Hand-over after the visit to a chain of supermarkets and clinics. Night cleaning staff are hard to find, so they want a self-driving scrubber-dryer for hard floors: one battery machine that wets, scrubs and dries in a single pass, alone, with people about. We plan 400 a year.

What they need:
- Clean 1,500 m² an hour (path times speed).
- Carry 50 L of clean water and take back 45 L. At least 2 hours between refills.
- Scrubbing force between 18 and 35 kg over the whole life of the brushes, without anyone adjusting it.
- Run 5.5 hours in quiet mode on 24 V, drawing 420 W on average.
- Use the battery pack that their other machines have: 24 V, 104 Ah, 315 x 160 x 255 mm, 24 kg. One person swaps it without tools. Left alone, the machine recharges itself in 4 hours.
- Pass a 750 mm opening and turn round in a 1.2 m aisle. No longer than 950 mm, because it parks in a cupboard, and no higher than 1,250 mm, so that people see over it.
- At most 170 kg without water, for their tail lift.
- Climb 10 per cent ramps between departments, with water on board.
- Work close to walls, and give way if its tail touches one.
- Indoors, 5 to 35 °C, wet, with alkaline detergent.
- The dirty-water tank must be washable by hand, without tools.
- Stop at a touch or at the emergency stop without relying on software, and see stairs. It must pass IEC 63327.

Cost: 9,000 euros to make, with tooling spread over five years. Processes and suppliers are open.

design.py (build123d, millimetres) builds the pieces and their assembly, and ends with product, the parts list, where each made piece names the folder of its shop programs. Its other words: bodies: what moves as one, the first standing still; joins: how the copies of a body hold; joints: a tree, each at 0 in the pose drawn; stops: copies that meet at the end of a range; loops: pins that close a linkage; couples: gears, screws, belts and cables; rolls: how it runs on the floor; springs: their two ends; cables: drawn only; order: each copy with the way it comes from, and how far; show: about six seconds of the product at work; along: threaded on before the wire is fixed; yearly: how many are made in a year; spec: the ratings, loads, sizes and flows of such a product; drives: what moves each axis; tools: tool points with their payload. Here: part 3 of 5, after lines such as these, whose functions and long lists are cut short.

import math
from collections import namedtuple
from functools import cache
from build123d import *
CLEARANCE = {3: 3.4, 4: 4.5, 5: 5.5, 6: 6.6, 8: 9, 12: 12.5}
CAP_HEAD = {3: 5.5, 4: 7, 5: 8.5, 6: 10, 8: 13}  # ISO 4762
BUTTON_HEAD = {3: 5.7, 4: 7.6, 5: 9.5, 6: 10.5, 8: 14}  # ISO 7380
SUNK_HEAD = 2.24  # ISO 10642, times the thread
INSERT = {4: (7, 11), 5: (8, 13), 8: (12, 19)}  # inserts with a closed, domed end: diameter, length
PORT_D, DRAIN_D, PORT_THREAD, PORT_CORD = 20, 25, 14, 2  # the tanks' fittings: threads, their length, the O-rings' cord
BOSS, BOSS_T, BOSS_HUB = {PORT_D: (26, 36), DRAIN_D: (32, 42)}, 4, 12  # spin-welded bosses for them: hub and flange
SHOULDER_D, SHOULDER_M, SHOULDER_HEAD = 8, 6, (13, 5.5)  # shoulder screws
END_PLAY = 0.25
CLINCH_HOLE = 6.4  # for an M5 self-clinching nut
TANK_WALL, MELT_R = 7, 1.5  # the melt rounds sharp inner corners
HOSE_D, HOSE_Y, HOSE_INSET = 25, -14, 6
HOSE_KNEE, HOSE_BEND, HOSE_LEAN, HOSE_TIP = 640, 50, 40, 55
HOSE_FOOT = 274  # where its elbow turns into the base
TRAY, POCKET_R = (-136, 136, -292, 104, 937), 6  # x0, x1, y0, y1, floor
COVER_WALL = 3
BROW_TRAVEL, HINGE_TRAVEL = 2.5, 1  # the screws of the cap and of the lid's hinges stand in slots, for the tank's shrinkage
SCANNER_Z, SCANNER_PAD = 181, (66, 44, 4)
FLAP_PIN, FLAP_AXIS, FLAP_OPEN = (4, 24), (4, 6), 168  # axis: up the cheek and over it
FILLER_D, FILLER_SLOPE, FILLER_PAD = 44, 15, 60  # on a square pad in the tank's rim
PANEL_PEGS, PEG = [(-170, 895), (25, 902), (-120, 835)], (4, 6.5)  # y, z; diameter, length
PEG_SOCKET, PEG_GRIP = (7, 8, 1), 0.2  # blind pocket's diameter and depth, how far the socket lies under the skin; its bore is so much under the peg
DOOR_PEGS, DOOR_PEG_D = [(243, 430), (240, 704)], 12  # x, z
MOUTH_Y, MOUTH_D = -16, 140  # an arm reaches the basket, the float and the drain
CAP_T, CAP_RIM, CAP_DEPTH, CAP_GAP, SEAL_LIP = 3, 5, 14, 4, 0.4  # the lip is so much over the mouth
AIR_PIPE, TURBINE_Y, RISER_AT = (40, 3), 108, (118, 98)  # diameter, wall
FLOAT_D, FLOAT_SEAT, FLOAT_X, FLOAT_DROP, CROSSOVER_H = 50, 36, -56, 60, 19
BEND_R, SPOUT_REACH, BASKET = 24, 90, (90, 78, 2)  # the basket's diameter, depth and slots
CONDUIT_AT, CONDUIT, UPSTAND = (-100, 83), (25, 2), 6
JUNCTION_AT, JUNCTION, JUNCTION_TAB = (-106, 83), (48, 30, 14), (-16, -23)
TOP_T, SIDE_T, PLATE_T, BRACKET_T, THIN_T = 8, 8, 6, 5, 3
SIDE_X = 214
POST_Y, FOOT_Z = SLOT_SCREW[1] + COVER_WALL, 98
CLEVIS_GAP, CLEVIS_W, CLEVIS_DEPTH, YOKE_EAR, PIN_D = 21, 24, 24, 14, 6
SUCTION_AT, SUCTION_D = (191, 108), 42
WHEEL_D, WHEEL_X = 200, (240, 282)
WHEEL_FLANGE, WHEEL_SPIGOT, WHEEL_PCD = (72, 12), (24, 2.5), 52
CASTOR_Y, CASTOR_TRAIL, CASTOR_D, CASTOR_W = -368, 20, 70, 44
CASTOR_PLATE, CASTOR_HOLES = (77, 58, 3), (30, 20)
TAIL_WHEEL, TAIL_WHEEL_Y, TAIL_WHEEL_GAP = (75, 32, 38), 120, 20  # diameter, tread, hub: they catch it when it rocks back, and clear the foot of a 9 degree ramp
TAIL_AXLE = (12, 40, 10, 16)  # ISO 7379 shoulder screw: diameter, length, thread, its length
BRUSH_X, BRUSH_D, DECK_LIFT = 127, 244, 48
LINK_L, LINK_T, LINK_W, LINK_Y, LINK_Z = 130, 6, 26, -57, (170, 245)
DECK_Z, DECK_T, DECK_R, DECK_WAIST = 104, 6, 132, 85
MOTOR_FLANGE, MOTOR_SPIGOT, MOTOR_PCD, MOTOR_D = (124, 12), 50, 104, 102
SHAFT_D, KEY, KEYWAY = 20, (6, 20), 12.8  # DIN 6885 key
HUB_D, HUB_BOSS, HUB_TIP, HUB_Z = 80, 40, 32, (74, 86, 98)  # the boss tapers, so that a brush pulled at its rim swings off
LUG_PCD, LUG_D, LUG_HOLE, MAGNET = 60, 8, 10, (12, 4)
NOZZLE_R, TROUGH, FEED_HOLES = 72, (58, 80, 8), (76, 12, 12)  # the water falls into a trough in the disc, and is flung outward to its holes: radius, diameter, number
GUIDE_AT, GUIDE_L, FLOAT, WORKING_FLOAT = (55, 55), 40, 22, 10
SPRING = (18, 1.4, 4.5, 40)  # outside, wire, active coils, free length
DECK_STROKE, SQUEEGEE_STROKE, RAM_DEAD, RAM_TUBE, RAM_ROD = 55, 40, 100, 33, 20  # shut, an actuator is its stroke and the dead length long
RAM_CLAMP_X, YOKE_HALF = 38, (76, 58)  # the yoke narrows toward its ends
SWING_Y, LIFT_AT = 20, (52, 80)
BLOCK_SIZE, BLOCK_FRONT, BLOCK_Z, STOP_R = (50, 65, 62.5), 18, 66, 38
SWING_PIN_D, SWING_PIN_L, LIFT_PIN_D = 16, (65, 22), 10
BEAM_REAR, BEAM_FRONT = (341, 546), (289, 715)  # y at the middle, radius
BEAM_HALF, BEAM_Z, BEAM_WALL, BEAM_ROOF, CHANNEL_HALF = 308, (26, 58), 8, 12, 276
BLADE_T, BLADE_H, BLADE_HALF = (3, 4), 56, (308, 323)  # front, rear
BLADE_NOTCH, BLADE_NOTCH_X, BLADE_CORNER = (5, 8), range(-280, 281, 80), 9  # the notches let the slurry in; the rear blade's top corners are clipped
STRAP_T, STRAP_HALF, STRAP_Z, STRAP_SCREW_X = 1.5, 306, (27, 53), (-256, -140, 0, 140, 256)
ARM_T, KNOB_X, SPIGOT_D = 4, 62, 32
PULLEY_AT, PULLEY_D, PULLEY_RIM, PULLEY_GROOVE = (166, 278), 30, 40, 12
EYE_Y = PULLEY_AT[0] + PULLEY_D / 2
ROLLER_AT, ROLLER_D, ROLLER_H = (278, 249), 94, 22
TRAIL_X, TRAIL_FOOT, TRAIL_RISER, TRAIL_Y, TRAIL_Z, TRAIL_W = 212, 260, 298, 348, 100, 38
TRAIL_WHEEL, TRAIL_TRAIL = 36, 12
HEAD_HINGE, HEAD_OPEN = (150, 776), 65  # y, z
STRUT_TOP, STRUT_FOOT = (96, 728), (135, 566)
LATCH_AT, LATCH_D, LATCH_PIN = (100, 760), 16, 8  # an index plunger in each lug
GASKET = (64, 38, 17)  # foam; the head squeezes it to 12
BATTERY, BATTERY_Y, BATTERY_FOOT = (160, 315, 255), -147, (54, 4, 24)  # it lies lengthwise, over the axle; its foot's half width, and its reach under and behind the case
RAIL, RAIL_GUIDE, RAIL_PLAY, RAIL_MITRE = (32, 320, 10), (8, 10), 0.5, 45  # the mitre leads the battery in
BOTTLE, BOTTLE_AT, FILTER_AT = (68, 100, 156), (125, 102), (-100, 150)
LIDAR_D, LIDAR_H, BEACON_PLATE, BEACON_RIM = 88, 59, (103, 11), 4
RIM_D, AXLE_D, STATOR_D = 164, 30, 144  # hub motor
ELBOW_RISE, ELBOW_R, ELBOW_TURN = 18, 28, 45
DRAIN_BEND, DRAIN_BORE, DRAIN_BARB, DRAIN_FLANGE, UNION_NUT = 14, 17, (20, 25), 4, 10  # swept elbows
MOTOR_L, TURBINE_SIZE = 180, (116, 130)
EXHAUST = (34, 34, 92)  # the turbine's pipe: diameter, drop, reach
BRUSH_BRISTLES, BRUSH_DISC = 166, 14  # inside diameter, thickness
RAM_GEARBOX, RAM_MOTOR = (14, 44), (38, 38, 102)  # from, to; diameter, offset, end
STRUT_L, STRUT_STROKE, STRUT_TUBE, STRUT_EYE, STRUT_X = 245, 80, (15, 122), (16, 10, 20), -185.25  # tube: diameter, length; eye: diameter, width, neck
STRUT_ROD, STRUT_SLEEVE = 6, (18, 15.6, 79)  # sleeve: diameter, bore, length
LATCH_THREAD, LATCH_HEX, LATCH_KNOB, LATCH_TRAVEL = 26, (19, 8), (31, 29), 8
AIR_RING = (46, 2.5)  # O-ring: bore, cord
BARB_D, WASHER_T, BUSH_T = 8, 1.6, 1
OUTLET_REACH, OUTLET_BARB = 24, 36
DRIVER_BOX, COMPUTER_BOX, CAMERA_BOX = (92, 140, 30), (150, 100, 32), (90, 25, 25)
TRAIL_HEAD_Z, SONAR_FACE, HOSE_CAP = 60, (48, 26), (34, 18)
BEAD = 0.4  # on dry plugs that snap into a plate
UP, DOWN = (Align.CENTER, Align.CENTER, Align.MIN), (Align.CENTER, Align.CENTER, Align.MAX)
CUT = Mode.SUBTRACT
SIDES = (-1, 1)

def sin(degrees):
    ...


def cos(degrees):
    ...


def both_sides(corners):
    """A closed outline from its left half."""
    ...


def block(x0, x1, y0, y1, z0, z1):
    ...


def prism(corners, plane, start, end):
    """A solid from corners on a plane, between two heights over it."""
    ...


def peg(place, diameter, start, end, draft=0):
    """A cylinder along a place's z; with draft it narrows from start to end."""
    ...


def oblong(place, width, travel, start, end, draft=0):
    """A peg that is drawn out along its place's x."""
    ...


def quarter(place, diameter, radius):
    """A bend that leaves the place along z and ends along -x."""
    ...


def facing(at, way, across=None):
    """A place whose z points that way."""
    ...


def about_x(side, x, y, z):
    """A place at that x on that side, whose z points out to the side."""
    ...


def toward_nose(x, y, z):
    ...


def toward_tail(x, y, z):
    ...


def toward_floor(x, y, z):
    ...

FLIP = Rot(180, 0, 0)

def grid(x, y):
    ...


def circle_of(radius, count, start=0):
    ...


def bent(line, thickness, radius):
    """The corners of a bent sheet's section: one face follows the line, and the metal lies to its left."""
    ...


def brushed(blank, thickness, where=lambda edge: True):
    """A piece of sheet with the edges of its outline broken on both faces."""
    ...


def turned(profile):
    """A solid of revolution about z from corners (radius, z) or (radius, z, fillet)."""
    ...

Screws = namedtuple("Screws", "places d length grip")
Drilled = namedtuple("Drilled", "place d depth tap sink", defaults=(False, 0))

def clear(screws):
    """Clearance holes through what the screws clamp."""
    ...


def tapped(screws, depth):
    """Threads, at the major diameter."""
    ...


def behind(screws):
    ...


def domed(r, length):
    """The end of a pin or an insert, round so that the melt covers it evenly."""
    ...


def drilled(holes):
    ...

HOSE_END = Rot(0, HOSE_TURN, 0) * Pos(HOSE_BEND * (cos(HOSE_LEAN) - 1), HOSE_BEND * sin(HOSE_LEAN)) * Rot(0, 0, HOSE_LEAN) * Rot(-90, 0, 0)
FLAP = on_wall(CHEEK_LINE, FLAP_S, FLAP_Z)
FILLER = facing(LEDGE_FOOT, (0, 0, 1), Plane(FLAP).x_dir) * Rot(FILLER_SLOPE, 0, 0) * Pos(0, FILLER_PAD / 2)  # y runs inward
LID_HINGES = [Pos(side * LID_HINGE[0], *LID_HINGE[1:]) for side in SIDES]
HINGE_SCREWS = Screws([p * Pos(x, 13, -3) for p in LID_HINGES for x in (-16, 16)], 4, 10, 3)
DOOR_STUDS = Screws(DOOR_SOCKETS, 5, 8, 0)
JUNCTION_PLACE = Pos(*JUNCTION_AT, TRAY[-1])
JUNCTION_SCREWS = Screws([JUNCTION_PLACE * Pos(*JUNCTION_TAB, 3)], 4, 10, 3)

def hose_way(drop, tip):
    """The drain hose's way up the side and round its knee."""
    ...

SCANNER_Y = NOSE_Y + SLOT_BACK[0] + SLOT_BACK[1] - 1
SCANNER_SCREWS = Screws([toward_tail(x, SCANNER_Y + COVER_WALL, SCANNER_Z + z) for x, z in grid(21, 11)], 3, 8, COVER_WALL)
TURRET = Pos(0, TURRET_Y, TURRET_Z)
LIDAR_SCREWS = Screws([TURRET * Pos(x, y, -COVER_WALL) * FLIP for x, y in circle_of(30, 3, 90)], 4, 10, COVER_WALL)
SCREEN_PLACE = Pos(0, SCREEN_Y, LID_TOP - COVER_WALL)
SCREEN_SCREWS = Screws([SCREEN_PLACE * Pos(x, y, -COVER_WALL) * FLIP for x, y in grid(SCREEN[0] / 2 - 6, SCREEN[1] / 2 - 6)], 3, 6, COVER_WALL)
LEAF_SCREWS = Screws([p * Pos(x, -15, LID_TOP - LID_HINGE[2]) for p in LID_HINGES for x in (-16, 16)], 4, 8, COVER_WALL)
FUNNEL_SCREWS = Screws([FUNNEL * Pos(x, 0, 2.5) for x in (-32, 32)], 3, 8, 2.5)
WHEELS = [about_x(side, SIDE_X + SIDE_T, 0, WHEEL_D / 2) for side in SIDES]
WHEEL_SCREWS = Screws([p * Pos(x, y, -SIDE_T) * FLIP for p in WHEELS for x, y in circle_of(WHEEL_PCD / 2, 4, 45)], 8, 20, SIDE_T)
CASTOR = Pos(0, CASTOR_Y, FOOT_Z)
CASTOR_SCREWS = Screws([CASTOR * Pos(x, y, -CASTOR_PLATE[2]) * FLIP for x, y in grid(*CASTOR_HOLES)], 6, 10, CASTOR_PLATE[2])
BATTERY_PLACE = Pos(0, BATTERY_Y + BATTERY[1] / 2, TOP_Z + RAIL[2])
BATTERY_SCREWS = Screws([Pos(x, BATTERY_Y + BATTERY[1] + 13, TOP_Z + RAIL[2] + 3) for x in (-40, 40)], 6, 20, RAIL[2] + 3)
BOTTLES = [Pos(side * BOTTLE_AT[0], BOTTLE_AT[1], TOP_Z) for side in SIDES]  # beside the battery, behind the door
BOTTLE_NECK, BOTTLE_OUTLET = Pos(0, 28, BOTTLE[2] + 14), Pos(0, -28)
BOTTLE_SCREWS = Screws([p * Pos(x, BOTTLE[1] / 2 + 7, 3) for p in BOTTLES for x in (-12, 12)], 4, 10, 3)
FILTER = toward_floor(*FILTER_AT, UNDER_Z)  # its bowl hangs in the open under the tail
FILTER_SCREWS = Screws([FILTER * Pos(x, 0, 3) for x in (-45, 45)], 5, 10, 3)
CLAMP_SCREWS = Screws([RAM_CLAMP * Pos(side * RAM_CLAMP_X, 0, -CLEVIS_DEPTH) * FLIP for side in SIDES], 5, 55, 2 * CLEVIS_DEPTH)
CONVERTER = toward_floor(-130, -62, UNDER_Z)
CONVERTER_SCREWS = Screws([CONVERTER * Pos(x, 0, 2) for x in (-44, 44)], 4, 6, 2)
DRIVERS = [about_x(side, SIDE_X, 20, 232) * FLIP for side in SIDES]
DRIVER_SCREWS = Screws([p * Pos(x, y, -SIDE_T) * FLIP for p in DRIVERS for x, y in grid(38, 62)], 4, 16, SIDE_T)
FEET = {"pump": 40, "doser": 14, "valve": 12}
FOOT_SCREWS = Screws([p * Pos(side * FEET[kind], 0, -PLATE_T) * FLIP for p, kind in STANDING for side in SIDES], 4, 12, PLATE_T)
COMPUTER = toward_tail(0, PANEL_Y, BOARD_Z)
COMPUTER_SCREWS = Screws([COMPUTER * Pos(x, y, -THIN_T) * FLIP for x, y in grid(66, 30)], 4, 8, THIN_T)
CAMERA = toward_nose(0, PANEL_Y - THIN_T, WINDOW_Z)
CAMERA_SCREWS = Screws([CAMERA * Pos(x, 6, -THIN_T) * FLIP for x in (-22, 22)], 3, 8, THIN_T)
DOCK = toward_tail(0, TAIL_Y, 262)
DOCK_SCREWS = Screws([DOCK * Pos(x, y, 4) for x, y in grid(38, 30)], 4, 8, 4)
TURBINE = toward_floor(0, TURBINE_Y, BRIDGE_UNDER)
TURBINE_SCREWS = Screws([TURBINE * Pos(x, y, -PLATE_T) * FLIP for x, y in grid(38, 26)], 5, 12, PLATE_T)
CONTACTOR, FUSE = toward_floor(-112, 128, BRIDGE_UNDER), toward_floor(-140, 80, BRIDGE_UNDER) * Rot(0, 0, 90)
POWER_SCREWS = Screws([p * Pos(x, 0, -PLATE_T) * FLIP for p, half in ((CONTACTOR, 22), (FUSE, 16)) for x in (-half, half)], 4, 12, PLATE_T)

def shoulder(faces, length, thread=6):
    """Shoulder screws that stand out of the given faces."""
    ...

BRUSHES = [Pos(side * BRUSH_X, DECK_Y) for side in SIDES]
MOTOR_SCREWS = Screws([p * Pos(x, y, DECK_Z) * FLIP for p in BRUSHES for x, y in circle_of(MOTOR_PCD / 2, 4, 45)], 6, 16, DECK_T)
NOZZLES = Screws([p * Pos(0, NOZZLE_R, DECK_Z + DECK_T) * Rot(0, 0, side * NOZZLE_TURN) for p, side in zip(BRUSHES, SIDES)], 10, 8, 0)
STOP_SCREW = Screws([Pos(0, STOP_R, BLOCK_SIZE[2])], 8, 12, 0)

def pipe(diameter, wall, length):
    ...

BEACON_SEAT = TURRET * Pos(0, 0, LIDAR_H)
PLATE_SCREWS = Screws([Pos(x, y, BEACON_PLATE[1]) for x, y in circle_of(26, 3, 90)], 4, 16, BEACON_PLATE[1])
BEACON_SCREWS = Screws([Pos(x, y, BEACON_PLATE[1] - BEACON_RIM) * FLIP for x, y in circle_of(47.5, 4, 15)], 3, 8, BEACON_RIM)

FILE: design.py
def make_link():
    with BuildPart() as link:
        with BuildSketch():
            with Locations((LINK_L / 2, 0)):
                SlotCenterToCenter(LINK_L, LINK_W)
        extrude(amount=LINK_T)
        with Locations((0, 0), (LINK_L, 0)):
            Hole(SHOULDER_D / 2 + 1)
    return link.part


def make_deck_spring():
    return pipe(SPRING[0], SPRING[1], GUIDE_L - PLATE_T)


def hub_profile():
    low, face, top = HUB_Z
    r, boss, bore = HUB_D / 2, HUB_BOSS / 2, SHAFT_D / 2
    return [(bore, low), (HUB_TIP / 2, low), (boss, face), (r - 0.5, face), (r, face + 0.5), (r, top - 0.5), (r - 0.5, top), (bore, top)]


HUB_LUGS = [toward_floor(x, y, HUB_Z[1]) for x, y in circle_of(LUG_PCD / 2, 3, 60)]
HUB_MAGNETS = [toward_floor(x, y, HUB_Z[1]) for x, y in circle_of(LUG_PCD / 2, 3)]


def make_brush_hub():
    with BuildPart() as hub:
        add(turned(hub_profile()))
        add([peg(p, LUG_D, 1, -20) for p in HUB_LUGS] + [peg(p, MAGNET[0] + 0.1, 1, -MAGNET[1]) for p in HUB_MAGNETS], mode=CUT)
        add(block(0, KEYWAY, -KEY[0] / 2, KEY[0] / 2, 60, 110), mode=CUT)  # keyway to DIN 6885
    return hub.part


# ---------------------------------------------------------------- squeegee

def block_holes():
    lift = about_x(1, BLOCK_SIZE[0] / 2, LIFT_AT[0] - SWING_Y, LIFT_AT[1] - BLOCK_Z)
    return [Drilled(Pos(0, 0, BLOCK_SIZE[2]), SWING_PIN_D + 2, BLOCK_SIZE[2] + 1), Drilled(lift, LIFT_PIN_D + 2, BLOCK_SIZE[0] + 1), Drilled(STOP_SCREW.places[0], STOP_SCREW.d, 20, True)]


def make_swivel_block():
    with BuildPart() as piece:
        with Locations((0, BLOCK_SIZE[1] / 2 - BLOCK_FRONT)):
            Box(*BLOCK_SIZE, align=UP)
        add(drilled(block_holes()), mode=CUT)
    return piece.part


def pulley_profile():
    """The groove is wide and deep, so that the cable stays in it when the squeegee swings."""
    bore, root, rim, groove, half = PIN_D / 2 + 0.1, PULLEY_D / 2 - 1.5, PULLEY_RIM / 2, PULLEY_GROOVE / 2, CLEVIS_GAP / 2 - END_PLAY
    return [(bore, -half), (rim, -half), (rim, -groove), (root, -groove), (root, groove), (rim, groove), (rim, half), (bore, half)]


def make_pulley():
    with BuildPart() as pulley:
        add(turned(pulley_profile()))
    return pulley.part


def arc_y(arc, x, more=0):
    """The y of one of the beam's arcs at x, taken so much further back."""
    return arc[0] - arc[1] + math.sqrt((arc[1] + more) ** 2 - x * x)


def on_arc(arc, x, z, more=0):
    """A place on that arc, whose z points to the rear."""
    way = Vector(x, arc_y(arc, x) - arc[0] + arc[1]).normalized()
    return facing(Vector(0, arc[0] - arc[1], z) + way * (arc[1] + more), way, Vector(way.Y, -way.X))


def crescent(half, less, z):
    ends = [[Vector(x, arc_y(arc, x, more), z) for x in (-half + less, 0, half - less)] for arc, more in ((BEAM_FRONT, less), (BEAM_REAR, -less))]
    return Wire([Edge.make_three_point_arc(*ends[0]), Edge.make_line(ends[0][2], ends[1][2]), Edge.make_three_point_arc(*ends[1][::-1]), Edge.make_line(ends[1][0], ends[0][0])])


STRAP_MID = sum(STRAP_Z) / 2
FRONT_STRAP_SCREWS = Screws([on_arc(BEAM_FRONT, x, STRAP_MID, -BLADE_T[0] - STRAP_T) * FLIP for x in STRAP_SCREW_X], 5, 12, BLADE_T[0] + STRAP_T)
REAR_STRAP_SCREWS = Screws([on_arc(BEAM_REAR, x, STRAP_MID, BLADE_T[1] + STRAP_T) for x in STRAP_SCREW_X], 5, 12, BLADE_T[1] + STRAP_T)
BEAM_MID = lambda x: (arc_y(BEAM_FRONT, x) + arc_y(BEAM_REAR, x)) / 2
ARM_KNOBS = Screws([Pos(x, BEAM_MID(x), BEAM_Z[1] + ARM_T) for x in (-KNOB_X, KNOB_X)], 8, 16, ARM_T)
TRAIL_SCREWS = Screws([Pos(side * TRAIL_X + x, BEAM_MID(TRAIL_X) - 2, BEAM_Z[1] + ARM_T) for side in SIDES for x in (-9, 9)], 6, 16, ARM_T)
ROLLERS = [Pos(side * ROLLER_AT[0], ROLLER_AT[1], BEAM_Z[1]) for side in SIDES]
ROLLER_PINS = shoulder(ROLLERS, 25, 11)
SPIGOT = Pos(0, BEAM_MID(0), BEAM_Z[1])
EYE_BOLT = Screws([Pos(0, EYE_Y, BEAM_Z[1] + ARM_T)], 6, 13, 0)


@cache
def beam_casting():
    low, top = BEAM_Z
    lean = (top - low) * sin(1.1)
    channel = Solid.make_loft([crescent(CHANNEL_HALF, BEAM_WALL - 1.5 * lean, low - 1), crescent(CHANNEL_HALF, BEAM_WALL, top - BEAM_ROOF)], ruled=True)
    with BuildPart() as beam:
        add(Solid.make_loft([crescent(BEAM_HALF, 0, low), crescent(BEAM_HALF, -lean, top)], ruled=True))
        add(channel.fillet(3, channel.edges().filter_by(lambda edge: edge.center().Z > low)), mode=CUT)
    return beam.part


def beam_holes():
    taps = [Drilled(p, screws.d, depth, True) for screws, depth in ((FRONT_STRAP_SCREWS, 12), (REAR_STRAP_SCREWS, 12), (ARM_KNOBS, 18), (TRAIL_SCREWS, 17), (ROLLER_PINS, 17)) for p in behind(screws)]
    return [*taps, Drilled(SPIGOT, SPIGOT_D, BEAM_ROOF + 4)]


def make_squeegee_beam():
    with BuildPart() as beam:
        add(beam_casting())
        add(drilled(beam_holes()), mode=CUT)
    return beam.part


def strip(arc, start, thickness, half, heights, screws):
    """A strip that lies round one of the beam's arcs, with the holes for its screws."""
    angle = math.degrees(math.asin(half / arc[1]))
    with BuildPart() as piece:
        with BuildSketch(Plane((0, arc[0] - arc[1], 0), (cos(90 - angle), sin(90 - angle), 0), (sin(90 - angle), -cos(90 - angle), 0))):
            with Locations((arc[1] + start, heights[0])):
                Rectangle(thickness, heights[1] - heights[0], align=Align.MIN)
        revolve(axis=Axis((0, arc[0] - arc[1], 0), (0, 0, 1)), revolution_arc=2 * angle)
        add(clear(screws), mode=CUT)
    return piece.part

def make_front_blade():
    with BuildPart() as blade:
        add(strip(BEAM_FRONT, -BLADE_T[0], BLADE_T[0], BLADE_HALF[0], (0, BLADE_H), FRONT_STRAP_SCREWS))
        with Locations(*(on_arc(BEAM_FRONT, x, 0) for x in BLADE_NOTCH_X)):
            Box(BLADE_NOTCH[0], 2 * BLADE_NOTCH[1], 20, mode=CUT)
    return blade.part


def make_rear_blade():
    corner = prism([(BLADE_CORNER, 0), (0, BLADE_CORNER), (-BLADE_CORNER, 0), (0, -BLADE_CORNER)], Plane.XY, -10, 10)
    with BuildPart() as blade:
        add(strip(BEAM_REAR, 0, BLADE_T[1], BLADE_HALF[1], (0, BLADE_H), REAR_STRAP_SCREWS))
        add([on_arc(BEAM_REAR, side * BLADE_HALF[1], BLADE_H) * corner for side in SIDES], mode=CUT)
    return blade.part


def make_front_strap():
    return brushed(strip(BEAM_FRONT, -BLADE_T[0] - STRAP_T, STRAP_T, STRAP_HALF, STRAP_Z, FRONT_STRAP_SCREWS), STRAP_T)


def make_rear_strap():
    return brushed(strip(BEAM_REAR, BLADE_T[1], STRAP_T, STRAP_HALF, STRAP_Z, REAR_STRAP_SCREWS), STRAP_T)


def arm_blank():
    inner, z, (pin_y, pin_z) = BLOCK_SIZE[0] / 2 + 1 + END_PLAY, BEAM_Z[1], LIFT_AT
    flat, knee, start, end = inner - ARM_T, z + 2 * ARM_T, pin_y + 26, BEAM_FRONT[0] - 27
    with BuildPart() as arm:
        add(prism(bent([(inner, knee + 1), (inner, z + ARM_T), (-inner, z + ARM_T), (-inner, knee + 1)], ARM_T, ARM_T), Plane.XZ, -end, -start))
        add(prism(both_sides([(flat, end - 1), (flat, end), (flat - 1.5, end, 1), (flat - 1.5, end + 8, 3), (KNOB_X + 20, BEAM_FRONT[0], 12), (KNOB_X + 20, BEAM_REAR[0] - 11, 12), (30, BEAM_REAR[0] + 3, 20)]), Plane.XY, z, z + ARM_T))
        ear = [(end, knee), (end, z + 22, 6), (pin_y - 13, pin_z + 14, 11), (pin_y - 13, pin_z - 12, 11), (start - 10, knee + 4, 30), (start, knee + 4, 2), (start, knee)]
        add([prism(ear, Plane.YZ, side * inner, side * (inner + ARM_T)) for side in SIDES])
        add([peg(about_x(1, 0, *LIFT_AT), LIFT_PIN_D + 0.2, -40, 40), peg(SPIGOT, SUCTION_D + 1, -1, ARM_T + 1), *clear(ARM_KNOBS), *tapped(EYE_BOLT, ARM_T + 1)], mode=CUT)
    return arm.part


def make_squeegee_arm():
    return brushed(arm_blank(), ARM_T)


def make_trail_bracket():
    """It carries a trailing wheel's stem; drawn at x = 0."""
    line = [(TRAIL_FOOT, BEAM_Z[1]), (TRAIL_RISER, BEAM_Z[1]), (TRAIL_RISER, TRAIL_Z - ARM_T), (TRAIL_Y + 14, TRAIL_Z - ARM_T)]
    with BuildPart() as bracket:
        add(prism(bent(line, ARM_T, ARM_T + 1), Plane.YZ, -TRAIL_W / 2, TRAIL_W / 2))
        add(prism(both_sides([(TRAIL_W / 2, TRAIL_FOOT, 4), (TRAIL_W / 2, TRAIL_RISER + 12), (11, TRAIL_Y + 14, 8)]), Plane.XY, 0, 120), mode=Mode.INTERSECT)
        add([Pos(-TRAIL_X, 0) * hole for hole in clear(TRAIL_SCREWS)[2:]] + [peg(Pos(0, TRAIL_Y, TRAIL_Z), CLEARANCE[8], 1, -ARM_T - 1)], mode=CUT)
    return bracket.part


def roller_profile():
    r, bore = ROLLER_D / 2, SHOULDER_D / 2 + 0.1
    return [(bore, 0), (r - 2, 0), (r, 2), (r, ROLLER_H - 2), (r - 2, ROLLER_H), (r - 12, ROLLER_H), (r - 13, ROLLER_H - 1), (bore, ROLLER_H - 1)]


def make_wall_roller():
    with BuildPart() as roller:
        add(turned(roller_profile()))
    return roller.part


# ---------------------------------------------------------------- standard parts

BARREL = Rot(0, 90, 0)  # a place whose z lies along x


def hexagon(flats, start, end):
    return prism(circle_of(flats / 2 / cos(30), 6), Plane.XY, start, end)


def ring(outside, bore, start, end):
    return turned([(bore / 2, start), (outside / 2, start), (outside / 2, end), (bore / 2, end)])


@cache
def make_screw(standard, d, length):
    """Its origin is where the head bears."""
    shank = [(0, -length), (0.4 * d, -length), (d / 2, 0.1 * d - length)]
    if standard == "ISO10642":
        head = [(d / 2, d / 2 - SUNK_HEAD * d / 2), (SUNK_HEAD * d / 2, 0), (0, 0)]
    elif standard == "ISO4762":
        head = [(d / 2, 0), (CAP_HEAD[d] / 2, 0), (CAP_HEAD[d] / 2, d, 0.1 * d), (0, d)]
    elif standard == "ISO7380":
        head = [(d / 2, 0), (BUTTON_HEAD[d] / 2, 0), (BUTTON_HEAD[d] / 2, 0.2 * d), (0.5 * d, 0.55 * d), (0, 0.55 * d)]
    else:
        head = [(d / 2, 0), (0.95 * d, 0), (0.95 * d, 0.83 * d, 0.3 * d), (0, 0.83 * d)]
    with BuildPart() as piece:
        add(turned(shank + head))
        add(hexagon(0.6 * d, head[-1][1] - 0.4 * d, head[-1][1]), mode=CUT)
    return piece.part


@cache
def make_shoulder_screw(length, thread, diameter=SHOULDER_D, d=SHOULDER_M, top=SHOULDER_HEAD):
    r, (head, height) = diameter / 2 - 0.02, top
    with BuildPart() as piece:
        add(turned([(0, -length - thread), (d / 2 - 0.5, -length - thread), (d / 2, 0.5 - length - thread), (d / 2, -length), (r, -length), (r, 0), (head / 2, 0), (head / 2, height, 0.6), (0, height)]))
        add(hexagon(diameter / 2, 0.4 * height, height), mode=CUT)
    return piece.part


@cache
def make_insert(d):
    outside, length = INSERT[d]
    with BuildPart() as piece:
        add(turned([*domed(outside / 2, length), (outside / 2, 0), (0, 0)]))
        Cylinder(d / 2, length - 3, align=DOWN, mode=CUT)
    return piece.part


@cache
def make_bush(bore, length, flange):
    """The flange seats on z = 0."""
    with BuildPart() as bush:
        Cylinder(flange / 2, BUSH_T, align=UP)
        Cylinder(bore / 2 + 1, length - BUSH_T, align=DOWN)
        Hole(bore / 2 + 0.03)
    return bush.part


@cache
def make_clevis_pin(d, grip, groove, clip):
    with BuildPart() as pin:
        Cylinder(d / 2 + 2, 2, align=UP)
        Cylinder(d / 2 - 0.02, grip + clip + 3, align=DOWN)
        chamfer(pin.edges().sort_by(Axis.Z)[0], 0.5)
        add(ring(d + 1, groove, -grip - clip - 0.05, -grip), mode=CUT)
    return pin.part


@cache
def make_e_clip(groove, outside, thickness):
    with BuildPart() as clip:
        add(ring(outside, groove, 0, thickness))
        add(prism([(0, 0), (outside, -0.85 * outside), (outside, 0.85 * outside)], Plane.XY, 0, thickness), mode=CUT)
    return clip.part


def make_nut(d, flats, height, collar=0):
    with BuildPart() as nut:
        add(hexagon(flats, 0, height))
        Cylinder(0.47 * flats, height + collar, align=UP)
        Hole(d / 2)
    return nut.part


def make_standoff(screws, flats, length):
    with BuildPart() as post:
        add(hexagon(flats, 0, length))
        Cylinder(screws.d / 2, screws.length, align=DOWN)
        add(peg(Pos(), screws.d, length, length - 2.2 * screws.d), mode=CUT)
    return post.part


def make_spring_pin(d, length, wall):
    """As it sits in its hole."""
    with BuildPart() as pin:
        Cylinder(d / 2, length, align=UP)
        chamfer(pin.edges().filter_by(GeomType.CIRCLE), wall / 2)
        Hole(d / 2 - wall)
        add(block(-0.06 * d, 0.06 * d, -d, 0, 0, length), mode=CUT)
    return pin.part


def make_clinch_nut():
    return unit([ring(8.7, 5, 0, 2), ring(CLINCH_HOLE, 5, -0.9, 0)])


@cache
def make_o_ring(bore, cord):
    with BuildPart() as seal:
        Torus((bore + cord) / 2, cord / 2)
    return seal.part


def make_star_knob(stud=0):
    with BuildPart() as knob:
        Cylinder(7, 13, align=UP)
        with BuildSketch(Plane.XY.offset(13)) as lobes:
            Circle(20)
            with PolarLocations(20, 5):
                Circle(8, mode=CUT)
            fillet(lobes.vertices(), 2)
        extrude(amount=13)
        Cylinder(4, stud or 26, align=DOWN if stud else UP, mode=Mode.ADD if stud else CUT)
    return knob.part


def make_thumb_screw():
    with BuildPart() as piece:
        Cylinder(8, 10, align=UP)
        Cylinder(BATTERY_SCREWS.d / 2, BATTERY_SCREWS.length, align=DOWN)
    return piece.part


def make_eye_bolt():
    with BuildPart() as bolt:
        add(turned([(0, 0), (10, 0), (10, 2.7), (9.8, 2.7), (2.2, 6), (0, 6)]))
        Cylinder(EYE_BOLT.d / 2, EYE_BOLT.length, align=DOWN)
        chamfer(bolt.faces().sort_by(Axis.Z)[0].edges(), 0.6)
        with Locations(Location((0, 0, 18), (90, 0, 0))):
            Torus(14, 4)
    return bolt.part


def make_magnet():
    with BuildPart() as magnet:
        Cylinder(MAGNET[0] / 2, MAGNET[1], align=UP)
    return magnet.part


def make_key():
    """It stands along z, and x points away from the shaft."""
    with BuildPart() as key:
        with BuildSketch(Plane.YZ):
            SlotOverall(KEY[1], KEY[0], rotation=90)
        extrude(amount=KEY[0])
    return key.part


# ---------------------------------------------------------------- bought units

def within(place, screws, count=None):
    """The first screws of a set, as a unit at that place sees them."""
    return screws._replace(places=[place.inverse() * p for p in screws.places[:count]])


def reach(screws):
    return screws.length - screws.grip + 0.8


def unit(solids, *screw_sets, hollows=()):
    """A bought unit's outside, with the tapped holes that its screws go into."""
    with BuildPart() as piece:
        add(solids)
        for cutter in [*hollows, *(hole for screws in screw_sets for hole in tapped(screws, reach(screws)))]:
            add(cutter, mode=CUT)
    return piece.part


def casing(size, start=0, radius=3, at=(0, 0)):
    """A box on z = start with its upright edges rounded."""
    corners = [(at[0] + x, at[1] + y, radius) for x, y in (grid(size[0] / 2, size[1] / 2)[k] for k in (0, 1, 3, 2))]
    return prism(corners, Plane.XY, start, start + size[2])


def barb(at, way, length=14, d=BARB_D):
    return peg(facing(at, way), d, -4, length)


MOTOR_SEATS = [p * Pos(0, 0, DECK_Z + DECK_T) for p in BRUSHES]
SCANNER = toward_nose(0, SCANNER_Y, SCANNER_Z)
BEACON_PLACE = BEACON_SEAT * Pos(0, 0, BEACON_PLATE[1])
on_seat = lambda screws: screws._replace(places=[BEACON_SEAT * p for p in screws.places])
standing = lambda kind: Screws([toward_floor(side * FEET[kind], 0, -PLATE_T) for side in SIDES], *FOOT_SCREWS[1:])
TAPS = {  # the tapped holes of each unit
    "wheel": [within(WHEELS[0], WHEEL_SCREWS, 4)], "motor": [within(MOTOR_SEATS[0], MOTOR_SCREWS, 4)], "turbine": [within(TURBINE, TURBINE_SCREWS)],
    "driver": [within(DRIVERS[0], DRIVER_SCREWS, 4)], "computer": [within(COMPUTER, COMPUTER_SCREWS)],
    "contactor": [within(CONTACTOR, POWER_SCREWS, 2)], "fuse": [within(FUSE, POWER_SCREWS._replace(places=POWER_SCREWS.places[2:]))],
    "camera": [within(CAMERA, CAMERA_SCREWS), within(CAMERA, FUNNEL_SCREWS)], "scanner": [within(SCANNER, SCANNER_SCREWS)],
    "lidar": [within(TURRET, LIDAR_SCREWS), within(TURRET, on_seat(PLATE_SCREWS))], "beacon": [within(BEACON_PLACE, on_seat(BEACON_SCREWS))],
    "screen": [within(SCREEN_PLACE, SCREEN_SCREWS)], "leaf": [within(LID_HINGES[0], LEAF_SCREWS, 2)], **{kind: [standing(kind)] for kind in FEET}}
TYRE_Z = [x - SIDE_X - SIDE_T for x in WHEEL_X]


def make_wheel_stator():
    (d, t), (spigot, depth), (inner, outer), r = WHEEL_FLANGE, WHEEL_SPIGOT, TYRE_Z, AXLE_D / 2
    pack = [(r, inner + 6.5), (STATOR_D / 2, inner + 6.5), (STATOR_D / 2, outer - 7.5), (0, outer - 7.5)]
    return unit([turned([(6, -depth), (spigot / 2 - 0.5, -depth), (spigot / 2, 0.5 - depth), (spigot / 2, 0), (d / 2, 0), (d / 2, t), (r, t), *pack, (0, 8), (6, 8)])], *TAPS["wheel"])


def make_wheel_rotor():
    inner, outer, r, bore, gap = TYRE_Z[0] + 2, TYRE_Z[1], RIM_D / 2, AXLE_D / 2 + 0.05, STATOR_D / 2 + 0.5
    with BuildPart() as rotor:
        add(turned([(bore, inner), (r, inner), (r, outer), (r - 16, outer), (r - 18, outer - 3), (24, outer - 3), (22, outer), (0, outer), (0, outer - 7), (gap, outer - 7), (gap, inner + 4), (bore, inner + 4)]))
        with Locations((0, 0, outer - 3)), PolarLocations(44, 6, 30):
            Box(46, 3, 2.5, align=UP)
        with Locations((0, 0, outer)), PolarLocations(r - 8, 6):
            Hole(3, 2)  # cover screws
    return rotor.part


def make_tyre():
    with BuildPart() as tyre:
        add(turned([(RIM_D / 2, TYRE_Z[0]), (WHEEL_D / 2, TYRE_Z[0], 4), (WHEEL_D / 2, TYRE_Z[1], 4), (RIM_D / 2, TYRE_Z[1])]))
        for z, start in zip(TYRE_Z, (3, 9)):
            with Locations((0, 0, z)), PolarLocations(WHEEL_D / 2, 30, start):
                Box(3, 1.5, 30, mode=CUT)  # tread
    return tyre.part


CASTOR_AXLE = Pos(0, -CASTOR_TRAIL, CASTOR_D / 2 - FOOT_Z)


def make_castor_plate():
    t = CASTOR_PLATE[2]
    return unit([casing(CASTOR_PLATE, -t, 6), peg(Pos(), 50, -t, -10), peg(Pos(), 14, -10, -20)], hollows=clear(within(CASTOR, CASTOR_SCREWS)))


def make_castor_fork():
    y, z = tuple(CASTOR_AXLE.position)[1:]
    web = prism([(22, -18), (8, z + 4, 6), (y - 12, z - 20, 12), (y - 16, z + 20, 10), (-24, -18)], Plane.YZ, -4, 4)
    return unit([turned([(0, -24), (18, -24), (26, -18), (26, -10.1), (0, -10.1)]), web], hollows=[peg(Pos(), 14.1, 0, -20.1), peg(CASTOR_AXLE * BARREL, 10.1, -5, 5)])


def twin_wheels(diameter, width, gap, axle):
    """Two wheels on one axle along z."""
    r = diameter / 2
    half = [(axle / 2, gap / 2), (r, gap / 2, r / 10), (r, width / 2, r / 10), (0.7 * r, width / 2), (0.65 * r, width / 2 - 1), (0, width / 2 - 1)]
    return unit([turned(half + [(c[0], -c[1], *c[2:]) for c in half[::-1]])])


def make_castor_wheels():
    return twin_wheels(CASTOR_D, CASTOR_W, 8.4, 10)


def make_tail_wheel():
    (d, tread, hub), bore = TAIL_WHEEL, TAIL_AXLE[0] / 2 + 0.1
    half = [(bore, hub / 2), (15, hub / 2), (15, 2), (26, 2), (26, tread / 2), (d / 2, tread / 2, 5)]
    return unit([turned(half + [(c[0], -c[1], *c[2:]) for c in half[::-1]])])


TRAIL_AXLE = Pos(0, TRAIL_TRAIL, TRAIL_WHEEL / 2)


def make_trail_stem():
    return unit([peg(Pos(), 8, TRAIL_HEAD_Z - 10, TRAIL_Z + 12), peg(Pos(), 26, TRAIL_HEAD_Z - 4, TRAIL_HEAD_Z), hexagon(13, TRAIL_HEAD_Z, TRAIL_HEAD_Z + 5)])


def make_trail_fork():
    top, z = TRAIL_HEAD_Z - 4.1, TRAIL_WHEEL / 2
    web = prism([(-11, top - 6), (TRAIL_TRAIL - 6, z - 10, 5), (TRAIL_TRAIL + 8, z - 4, 5), (12, top - 6)], Plane.YZ, -2, 2)
    return unit([peg(Pos(), 30, top - 9, top), web], hollows=[peg(Pos(), 8.1, top - 6, top + 1), peg(TRAIL_AXLE * BARREL, 6.1, -3, 3)])


def make_trail_wheels():
    return twin_wheels(TRAIL_WHEEL, 24, 4.4, 6)


def make_brush_motor():
    (d, t), r = MOTOR_FLANGE, MOTOR_D / 2
    case = turned([(12.55, -DECK_T), (MOTOR_SPIGOT / 2 - 1, -DECK_T), (MOTOR_SPIGOT / 2, 1 - DECK_T), (MOTOR_SPIGOT / 2, 0), (d / 2, 0), (d / 2, t), (r, t), (r, 70, 3), (r - 6, 70),
                   (r - 6, MOTOR_L - 22), (r - 4, MOTOR_L - 22), (r - 4, MOTOR_L, 8), (0, MOTOR_L), (0, 30.1), (12.55, 30.1)])
    return unit([case], *TAPS["motor"])


KEY_SEAT = Pos(SHAFT_D / 2 - 3.5, 0, (HUB_Z[0] + HUB_Z[2]) / 2)
HUB_SCREWS = Screws([toward_floor(0, 0, HUB_Z[0] - 2)], 8, 16, 2.5)


def make_brush_shaft():
    r, low, top = SHAFT_D / 2 - 0.01, HUB_Z[0] + 0.5, DECK_Z + DECK_T + 30
    shaft = turned([(0, low), (r - 1, low), (r, low + 1), (r, HUB_Z[2]), (12.5, HUB_Z[2]), (12.5, top), (0, top)])
    return unit([shaft], HUB_SCREWS, hollows=[KEY_SEAT * make_key()])


def hub_cone():
    """The room that the hub's boss takes in a brush."""
    low, face, _ = HUB_Z
    radius = lambda z: HUB_TIP / 2 + 0.2 + (HUB_BOSS - HUB_TIP) / 2 * (z - low) / (face - low)
    return turned([(0, low - 3), (radius(low - 3), low - 3), (radius(face + 1), face + 1), (0, face + 1)])


def make_brush():
    """The trough's outer wall overhangs, and keeps the water in until it finds a hole."""
    top, r, (inner, outer, depth), (feed_r, feed_d, feeds) = HUB_Z[1], BRUSH_D / 2, TROUGH, FEED_HOLES
    low, inside = top - BRUSH_DISC, BRUSH_BRISTLES / 2
    with BuildPart() as brush:
        add(turned([(0, low), (inside, low), (inside, DECK_LIFT), (r, DECK_LIFT), (r - 8, low), (r - 6, low), (r - 6, top, 2), (outer - 3, top), (outer, top - depth), (inner + 2, top - depth), (inner, top),
                    (HUB_D / 2, top), (HUB_D / 2, top - 3), (0, top - 3)]))
        add([hub_cone(), *(peg(p, LUG_HOLE, -1, 9) for p in HUB_LUGS), *(peg(Pos(x, y), feed_d, low, top - depth + 3) for x, y in circle_of(feed_r, feeds))], mode=CUT)
    return brush.part


def make_brush_plate():
    return unit([peg(Pos(), HUB_D, HUB_Z[1] - 3, HUB_Z[1])], hollows=[hub_cone(), *(peg(p, LUG_HOLE, -1, 9) for p in HUB_LUGS)])


def make_actuator(stroke):
    """Its rear pin lies along x, and the rod points to z."""
    (start, end), (d, offset, top), shut = RAM_GEARBOX, RAM_MOTOR, RAM_DEAD + stroke
    lug = prism([(-10, start), (-10, -10, 9.5), (10, -10, 9.5), (10, start)], Plane.YZ, -10, 10)
    solids = [lug, casing((40, offset + 40, end - start), start, 14, (0, offset / 2)), peg(Pos(), RAM_TUBE, end, shut - 18), peg(Pos(0, offset), d, end, top)]
    return unit(solids, hollows=[peg(BARREL, PIN_D + 0.2, -11, 11), peg(Pos(), RAM_ROD + 0.1, end, shut)])


def make_actuator_rod(stroke):
    """Its pin lies along x, at the origin."""
    with BuildPart() as rod:
        add(peg(Pos(), RAM_ROD, RAM_GEARBOX[1] - RAM_DEAD - stroke, 10))
        chamfer(rod.edges().sort_by(Axis.Z)[-1], 3)
        add(peg(BARREL, PIN_D + 0.2, -11, 11), mode=CUT)
    return rod.part


def make_tube_clamp():
    holes = [peg(Pos(side * RAM_CLAMP_X, 0), CLEARANCE[CLAMP_SCREWS.d], -1, 30) for side in SIDES]
    return unit([casing((2 * RAM_CLAMP_X + 12, 10, CLEVIS_DEPTH), 0, 2)], hollows=[peg(toward_tail(0, 0, 0), RAM_TUBE, -6, 6), *holes])


def tilted(point, degrees):
    """Where a point (y, z) of the head lies when that is open so far."""
    return Vector(0, *HEAD_HINGE) + (Vector(0, *point) - Vector(0, *HEAD_HINGE)).rotate(Axis.X, -degrees)


STRUT_SHUT, STRUT_OPEN = ((tilted(STRUT_TOP, angle) - Vector(0, *STRUT_FOOT)).length for angle in (0, HEAD_OPEN))


def strut_eye(x, way):
    """The gas spring is drawn along x, run out; this eye's neck points that way."""
    d, width, neck = STRUT_EYE
    solids = [peg(Pos(x, 0), d, -width / 2, width / 2), block(*sorted((x, x + way * (neck - 3))), -0.4 * d, 0.4 * d, -width / 2, width / 2), peg(Pos(x, 0) * BARREL, 0.9 * d, way * (neck - 3), way * neck)]
    return unit(solids, hollows=[peg(Pos(x, 0), SHOULDER_D + 0.1, -width, width)])


def make_strut_tube():
    r, bore, start, end = STRUT_TUBE[0] / 2, STRUT_ROD / 2 + 0.1, STRUT_EYE[2], STRUT_EYE[2] + STRUT_TUBE[1]
    return unit([strut_eye(0, 1), BARREL * turned([(0, start), (r, start, 3.6), (r, end, 0.5), (bore, end), (bore, start + 6), (0, start + 6)])])


def make_strut_rod():
    """Its sleeve rides over the tube. Once the spring has run out, the sleeve tips on to the tube's end and locks the head open."""
    end, (d, bore, length) = STRUT_L - STRUT_EYE[2], STRUT_SLEEVE
    sleeve = turned([(0, end - 2), (bore / 2, end - 2), (bore / 2, end - length), (d / 2, end - length), (d / 2, end), (0, end)])
    return unit([strut_eye(STRUT_L, -1), peg(BARREL, STRUT_ROD, STRUT_EYE[2] + 8 + STRUT_STROKE, end), BARREL * sleeve])


def make_latch_body():
    """Its hexagon stands on z = 0, and the thread points to -z."""
    return unit([peg(Pos(), LATCH_D, -LATCH_THREAD, 0), hexagon(LATCH_HEX[0], 0, LATCH_HEX[1])], hollows=[peg(Pos(), LATCH_PIN + 0.06, -40, 40)])


def make_latch_pin():
    """Its tip is chamfered toward +x, so that it rides over the tower's top and snaps in as the head shuts."""
    (d, h), low, r, tip = LATCH_KNOB, LATCH_HEX[1], LATCH_PIN / 2, -LATCH_THREAD - LATCH_TRAVEL
    pin = turned([(0, tip), (r, tip), (r, low), (0.31 * d, low), (0.31 * d, low + 0.3 * h, 6), (d / 2 + 1, low + 0.65 * h, 3), (0.3 * d, low + h, 6), (0, low + h)])
    return unit([pin], hollows=[prism([(-r - 0.7, tip - 1), (r + 1, tip - 1), (r + 1, tip + LATCH_PIN + 0.7)], Plane.XZ, -r - 1, r + 1)])


def make_hinge_base():
    """Its pin lies along x; the rib behind it stops the lid upright."""
    knuckles = [solid for side in SIDES for solid in (peg(BARREL, 7, side * 12.2, side * 24), block(*sorted((side * 12.2, side * 24)), 0, 6, -6, 0))]
    return unit([block(-24, 24, 4, 20, -6, -3), block(-10, 10, 4, 7, -3, 3.5), peg(BARREL, 4, -13, 13), *knuckles],
                hollows=[oblong(p, CLEARANCE[HINGE_SCREWS.d], HINGE_TRAVEL, 0.5, -4) for p in within(LID_HINGES[0], HINGE_SCREWS, 2).places])


def make_hinge_leaf():
    return unit([block(-24, 24, -21, -8, -2, 4), block(-12, 12, -9, -0.5, 1, 4), peg(BARREL, 7, -12, 12)], *TAPS["leaf"], hollows=[peg(BARREL, 4, -13, 13)])


def make_battery():
    """It is drawn out by the handle at its tail, and carried by the one sunk in its top."""
    (_, length, h), (half, under, past) = BATTERY, BATTERY_FOOT
    foot = block(-half, half, length / 2 - under, length / 2 + past, -RAIL[2], 3)
    handle = prism([(-60, h), (-60, h + 30, 12), (60, h + 30, 12), (60, h)], Plane.XZ, 20 - length / 2, 36 - length / 2) - block(-48, 48, 0, length, h, h + 20)
    grip = casing((70, 110, 36), h - 35, 10) - block(-9, 9, -60, 60, h - 10, h)
    slots = [peg(p, BATTERY_SCREWS.d + 2, 1, -BATTERY_SCREWS.grip - 1) for p in within(BATTERY_PLACE, BATTERY_SCREWS).places]
    return unit([casing(BATTERY, 0, 10), foot, handle, casing((48, 20, 16), h, 3, (-48, length / 2 - 52))], hollows=[grip, *slots])


def make_turbine():
    """Its exhaust pipe reaches out through the door."""
    r, h, (bore, cord), (d, drop, length) = TURBINE_SIZE[0] / 2, TURBINE_SIZE[1], AIR_RING, EXHAUST
    case, outlet = turned([(0, 30), (19, 30), (19, 0), (r, 0, 3), (r, 58, 5), (42, 62), (42, h, 8), (0, h)]), toward_nose(0, 0, drop)
    return unit([case, peg(outlet, d, r - 10, length)], *TAPS["turbine"], hollows=[ring(bore + 2.5 * cord, bore - 0.4, -1, 0.8 * cord), peg(outlet, d - 3, -10, length + 1)])


def finned(size, pitch=12):
    """A sealed box whose lid is a heat sink."""
    w, length, h = size
    return [casing((w, length, h - 6)), *(block(x - 1, x + 1, 6 - length / 2, length / 2 - 6, h - 6, h) for x in range(-(w // 2 // pitch) * pitch + pitch, w // 2 - pitch + 1, pitch))]


def make_driver():
    return unit(finned(DRIVER_BOX), *TAPS["driver"])


def make_computer():
    return unit(finned(COMPUTER_BOX), *TAPS["computer"])


def make_converter():
    return unit([casing((100, 50, 2)), *finned((74, 50, 22))], hollows=clear(within(CONVERTER, CONVERTER_SCREWS)))


def make_contactor():
    return unit([casing((56, 40, 10)), peg(Pos(), 38, 10, 52), *(peg(Pos(x, 0), 8, 52, 62) for x in (-11, 11))], *TAPS["contactor"])


def make_fuse():
    return unit([casing((44, 36, 22)), *(peg(Pos(x, y), d, 22, 30) for side in SIDES for x, y, d in ((side * 14, 0, 8), (side * 7, -13, 5)))], *TAPS["fuse"])


def make_dock_block():
    contacts = [casing((14, 18, 4), 18, 2, (x, -10)) for x in (-18, 18)]
    ports = [Pos(x, 12) for x in (-15, 15)]
    solids = [casing((90, 72, DOCK_SCREWS.grip), 0, 6), casing((62, 48, 18), 0, 5), peg(Pos(), 48, -8, 0), *contacts, *(peg(p, 16, 18, 24) for p in ports)]
    return unit(solids, hollows=[*clear(within(DOCK, DOCK_SCREWS)), *(peg(p, 8, -9, 25) for p in ports)])


def make_pump():
    motor = peg(Pos(0, 0, 34) * BARREL, 50, -50, 14)
    return unit([casing((100, 56, 12)), motor, casing((36, 56, 60), 0, 6, (32, 0)), *(barb((32, y, 60), (0, 0, 1)) for y in (-16, 16))], *TAPS["pump"])


def make_bottle():
    foot = casing((40, 22, BOTTLE_SCREWS.grip), 0, 3, (0, BOTTLE[1] / 2 + 3))
    return unit([casing(BOTTLE, 0, 10), foot, peg(BOTTLE_NECK, 36, -14, 0), barb(BOTTLE_OUTLET.position, (0, 0, -1), 20, 6)], hollows=[peg(BOTTLE_NECK, 30, 1, -14), *clear(within(BOTTLES[0], BOTTLE_SCREWS, 2))])


def make_bottle_stopper():
    """A hollow plug with a thin wall."""
    return unit([turned([(13, -10), (14.4, -10), (15.2, -8), (15.2, 0), (19, 0), (19, 3), (5, 3), (5, 12), (11, 12), (11, 17, 2), (0, 17), (0, 0), (13, 0)])])


def make_doser():
    return unit([casing((40, 40, 50)), peg(Pos(), 36, 50, 70), *(barb((x, 0, 70), (0, 0, 1), 10, 6) for x in (-9, 9))], *TAPS["doser"])


def make_filter():
    """Its head hangs by a flange on z = 0; the bowl, with ribs for the hand, screws off with the cartridge."""
    ribs = [Rot(0, 0, angle) * block(30, 35, -2, 2, 100, 144) for angle in range(0, 360, 45)]
    solids = [casing((104, 30, FILTER_SCREWS.grip), 0, 6), turned([(0, 0), (36, 0), (36, 50), (33, 50), (33, 150, 3), (0, 150)]), *ribs, *(barb((x, 33, 28), (0, 1, 0), 17) for x in (-14, 14))]
    return unit(solids, hollows=clear(within(FILTER, FILTER_SCREWS)))


def make_valve():
    barbs = [*(barb((x, y, 26), (0, 0, 1)) for x, y in grid(26, 8)), barb((38, 0, 26), (0, 0, 1), 14, 5)]
    return unit([casing((88, 30, 26)), peg(Pos(), 28, 26, 56), *barbs], *TAPS["valve"])


def make_boss(d):
    """It is spun into its hole until hub and flange melt into the wall."""
    hub, flange = BOSS[d]
    return unit([turned([(d / 2, -BOSS_HUB), (hub / 2 - 0.5, -BOSS_HUB), (hub / 2, 0.5 - BOSS_HUB), (hub / 2, 0), (flange / 2, 0), (flange / 2, BOSS_T), (d / 2, BOSS_T)])])


def fitting(d, height):
    """What screws into a boss under z = 0: a thread, and a hexagon whose groove squeezes the O-ring by a fifth."""
    return unit([peg(Pos(), d, -PORT_THREAD, 0), hexagon(BOSS[d][1] - 6, 0, height)], hollows=[ring(d + 2.6 * PORT_CORD, d, -1, 0.8 * PORT_CORD)])


def make_outlet_valve(bend=90):
    """Its barb is bent so far from z toward y, and its handle lies toward -y."""
    axis, stem = (Pos(0, 0, OUTLET_REACH) * Rot(-angle, 0, 0) for angle in (bend, 90))
    solids = [fitting(PORT_D, 8), peg(Pos(), 16, -PORT_THREAD - 8, 0), peg(Pos(), 22, 8, OUTLET_REACH + 9), peg(axis, BARB_D, 0, OUTLET_BARB), peg(stem, 9, 0, -16), block(-14, 14, -24, -16, OUTLET_REACH - 3, OUTLET_REACH + 3)]
    return unit(solids, hollows=[peg(Pos(), 10, -30, OUTLET_REACH + 5), peg(axis, 6, 0, OUTLET_BARB + 1)])


def make_level_switch(reach):
    """The middle of its float lies so far under z = 0."""
    return unit([turned([(0, -reach - 11), (8, -reach - 11, 2), (8, 11 - reach, 2), (4, 11 - reach), (4, 0), (0, 0)]), fitting(PORT_D, 6)])


def plug(diameter, wall, bore=0):
    """It sits in a wall under z = 0."""
    r, behind_wall = diameter / 2, -wall - 0.15
    return turned([(bore / 2, behind_wall - 2), (r - 0.5, behind_wall - 2), (r + BEAD, behind_wall - 0.4), (r + BEAD, behind_wall), (r, behind_wall), (r, 0), (bore / 2, 0)])


def barb_tip(start=DRAIN_FLANGE):
    """The end of a drain elbow whose bend starts at that height."""
    return Pos(-DRAIN_BEND - DRAIN_BARB[1], 0, start + DRAIN_BEND) * Rot(0, -90, 0)


def swept_elbow(foot, start=DRAIN_FLANGE, hollows=()):
    """A bend on a foot, with its barb pointing to -x."""
    (d, length), rise, tip = DRAIN_BARB, Pos(0, 0, start), barb_tip(start)
    passage = [peg(rise, DRAIN_BORE, -40, 0), quarter(rise, DRAIN_BORE, DRAIN_BEND), peg(tip, DRAIN_BORE, -length, 1)]
    return unit([*foot, quarter(rise, HOSE_D, DRAIN_BEND), peg(tip, d, -length, 0)], hollows=[*passage, *hollows])


def make_drain_elbow():
    return swept_elbow([fitting(DRAIN_D, DRAIN_FLANGE)])


def make_hose_elbow():
    return swept_elbow([peg(Pos(), DRAIN_D, -COVER_WALL - UNION_NUT + 2, 0), peg(Pos(), 32, 0, DRAIN_FLANGE)])


def make_drain_union():
    """Its nut clamps the cover against the hose's elbow, whose thread ends on the washer inside."""
    return swept_elbow([hexagon(30, 0, UNION_NUT)], UNION_NUT, [peg(Pos(), DRAIN_D, -1, UNION_NUT - 2)])

def make_hose_clamp():
    return unit([ring(HOSE_D + 1, HOSE_D - 0.2, -16, -9)])


def make_junction_box():
    """It sits over the conduit's upstand and seals it; the looms end inside."""
    tab = casing((14, 20, JUNCTION_SCREWS.grip), 0, 3, (JUNCTION_TAB[0], JUNCTION_TAB[1] + 3))
    return unit([casing(JUNCTION), tab], hollows=[*clear(within(JUNCTION_PLACE, JUNCTION_SCREWS)), peg(JUNCTION_PLACE.inverse() * Pos(*CONDUIT_AT, TRAY[-1]), CONDUIT[0] + 0.2, -1, UPSTAND + 0.2)])


def make_hose_cuff():
    return unit([plug(GASKET[1], PLATE_T, 32), ring(46, 32, 0, 3), ring(38, 32, 3, 24)])


@cache
def make_grommet(d, plate, length=0):
    """It lines a hole, or a slot along y, in a plate under z = 0."""
    with BuildPart() as grommet:
        for more, start, end, mode in ((5, 0, 1.5, Mode.ADD), (0.6, -plate, 0, Mode.ADD), (2, -plate - 1.5, -plate, Mode.ADD), (-3, -plate - 2, 2, CUT)):
            with BuildSketch(Plane.XY.offset(start)):
                SlotOverall(length + more, d + more, rotation=90) if length else Circle((d + more) / 2)
            extrude(amount=end - start, mode=mode)
    return grommet.part


def make_filler_cap():
    """A hollow plug with a thin wall and a vent; the shut flap bears on its tab."""
    r, face = FILLER_D / 2, FLAP_AXIS[1] + 2.5
    body = turned([(0, 0), (r - 1.3, 0), (r - 1.3, -TANK_WALL), (r - 0.4, -TANK_WALL), (r + 0.2, 2 - TANK_WALL), (r + 0.2, 0), (r + 3, 0), (r + 3, 3, 1), (0, 3)])
    tab = FILLER.inverse() * FLAP * prism([(-60, -14), (-33, -14, 5), (-33, face + 0.1, 5), (-60, face + 0.1)], Plane.YZ, -1.5, 1.5)
    return unit([body, tab & block(-r, r, -r - 2, r, 1, 40)], hollows=[peg(Pos(10, 8), 2, -1, 4)])


def make_cap_seal():
    """A sleeve on the cap, whose thin lip wipes the mouth."""
    r, tip = MOUTH_D / 2 - CAP_GAP - 0.4, MOUTH_D / 2 + SEAL_LIP
    return unit([turned([(r, -9), (r + 2, -9), (tip, -3.5), (tip - 0.7, -3), (r + 1.6, -7), (r + 1.6, -1), (r, -1)])])


def make_panel_socket():
    """It is pressed into a blind pocket, and grips a cheek panel's peg."""
    (hole, depth, under), (d, length) = PEG_SOCKET, PEG
    r, bore = hole / 2 + 0.4, (d - PEG_GRIP) / 2
    return unit([turned([*domed(r, depth), (r, -under), (d / 2 + 0.2, -under), (bore, -under - 0.8), (bore, -length - 0.3), (0, -length - 0.3)])])


def make_suction_elbow():
    with BuildPart() as elbow:
        with BuildLine(Plane.XZ) as way:
            bend = JernArc((0, ELBOW_RISE), (0, 1), ELBOW_R, -90)
            Line(bend @ 1, bend @ 1 + Vector(16, 0))
        with BuildSketch(Plane.XY.offset(ELBOW_RISE)):
            Circle(19)
            Circle(13.5, mode=CUT)
        sweep(path=way.line)
        add([ring(38, 27, 0, ELBOW_RISE), plug(SPIGOT_D, BEAM_ROOF, 27)])
    return elbow.part


NOZZLE_BARB = toward_tail(0, 21, 6)


def make_nozzle():
    """A low elbow, which stays under the yoke."""
    return unit([peg(Pos(), NOZZLES.d, -NOZZLES.length, 0), casing((13, 13, 11.5), 0, 1), peg(NOZZLE_BARB, BARB_D, -16, 0)], hollows=[peg(Pos(), 5, -10, 9.5), peg(NOZZLE_BARB, 4.8, -21, 1)])


def socket(depth=20, grip=0.08):
    """It grips the top of an air pipe, under z = 0. Once the pipe is welded in, the tank's roof keeps it from lifting off."""
    r, bore = AIR_PIPE[0] / 2, (AIR_PIPE[0] - grip) / 2
    return turned([(bore, 0), (bore, 1 - depth), (r + 0.8, -depth), (r + 3, -depth), (r + 3, 0)])


FLOAT_TRAVEL = round(FLOAT_DROP - math.sqrt(FLOAT_D ** 2 - FLOAT_SEAT ** 2) / 2, 2)


def make_float_cage():
    """Its head sits on the standpipe, and the cage hangs beside that: the air goes up through the seat, which the rising ball shuts, and over into the pipe."""
    r, floor, cage = FLOAT_D / 2 + 3, -FLOAT_DROP - FLOAT_D / 2, Pos(FLOAT_X, 0)
    with BuildPart() as piece:
        for less, mode in ((0, Mode.ADD), (2, CUT)):
            with BuildSketch(Plane.XY.offset(less)), Locations((FLOAT_X / 2, 0)):
                SlotCenterToCenter(-FLOAT_X, 2 * (r - less))
            extrude(amount=CROSSOVER_H - 2 * less, mode=mode)
        add([socket(), cage * turned([(0, floor - 2), (r, floor - 2), (r, 0), (r - 2, 0), (r - 2, floor), (0, floor)])])
        add([peg(cage, FLOAT_SEAT, -1, 3), peg(Pos(), AIR_PIPE[0] - 2 * AIR_PIPE[1], -1, 3)], mode=CUT)
        with Locations((FLOAT_X, 0, floor / 2 - 2)), PolarLocations(r, 8, 22.5):
            Box(8, 13, -floor - 4, mode=CUT)
    return piece.part


def make_float_ball():
    with BuildPart() as ball:
        Sphere(FLOAT_D / 2)
    return ball.part


SPOUT, SPOUT_D = Pos(-SPOUT_REACH, 0, 3), AIR_PIPE[0] + 6


def make_inlet_bend():
    """It sits on the riser and leads toward -x, away from the float; its hood turns the slurry down."""
    (d, wall), run = AIR_PIPE, Pos(-BEND_R, 0, BEND_R) * Rot(0, -90, 0)
    r, top = SPOUT_D / 2, BEND_R + d / 2 - 2.5
    hood = SPOUT * turned([(0, -8), (r - 0.4, -8), (r + BEAD, -6.6), (r + BEAD, -6.1), (r, -6.1), (r, top), (0, top)])
    solids = [socket(), quarter(Pos(), d, BEND_R), peg(run, d, 0, SPOUT_REACH - BEND_R), hood, ring(d + 6, d - 2 * wall, 0, 2)]
    return unit(solids, hollows=[quarter(Pos(), d - 2 * wall + 1, BEND_R), peg(run, d - 2 * wall + 1, 0, SPOUT_REACH - BEND_R), peg(SPOUT, d + 1, -9, top - 2)])


def make_debris_basket():
    """It hangs on the hood by a ring and three spokes, and is open at the top for the air."""
    (d, depth, slot), hub = BASKET, SPOUT_D / 2
    with BuildPart() as basket:
        add([turned([(0, -depth), (d / 2, -depth, 4), (d / 2, 0), (d / 2 - 1.5, 0), (d / 2 - 1.5, 1.5 - depth, 2.5), (0, 1.5 - depth)]), ring(SPOUT_D + 3, SPOUT_D + 0.1, -6, 0)])
        add([Rot(0, 0, angle) * block(hub + 1, d / 2 - 1, -1, 1, -6, 0) for angle in (60, 180, 300)])
        with Locations((0, 0, -depth - 1)), PolarLocations(d / 2, 30, 6):
            Box(36, slot, depth - 9, align=UP, mode=CUT)
    return basket.part


def make_door_socket():
    r, bore = DOOR_STUDS.d / 2, (DOOR_PEG_D - PEG_GRIP) / 2
    return unit([turned([(0, -DOOR_STUDS.length), (r, -DOOR_STUDS.length), (r, 0), (11, 0), (11, 14), (DOOR_PEG_D / 2 + 0.8, 14), (bore, 12), (bore, 4), (0, 4)])])


def make_drain_hose():
    """Its foot stands straight on the elbow's barb; its tip has a stepped cuff and a cap with a lip."""
    drop, (cap_d, cap_l), inner = HOSE_KNEE - HOSE_FOOT - DRAIN_BEND, HOSE_CAP, HOSE_D / 2 - 1
    r, cap = cap_d / 2, HOSE_TIP - cap_l
    with BuildPart() as hose:
        with BuildSketch(Plane((0, -drop, 0), (0.3, 0, 1), (0, 1, 0))):
            Circle(HOSE_D / 2)
            Circle(HOSE_D / 2 - 3, mode=CUT)
        sweep(path=hose_way(drop, HOSE_TIP - 2))
        add(HOSE_END * turned([(inner, 8), (r - 3.5, 10), (r - 3.5, cap - 12), (r - 1.5, cap - 12), (r - 1.5, cap), (r - 0.5, cap), (r - 0.5, HOSE_TIP - 3), (r + 1, HOSE_TIP - 3), (r + 1, HOSE_TIP, 1),
                               (0, HOSE_TIP), (0, HOSE_TIP - 3), (inner, HOSE_TIP - 3)]))
    return hose.part
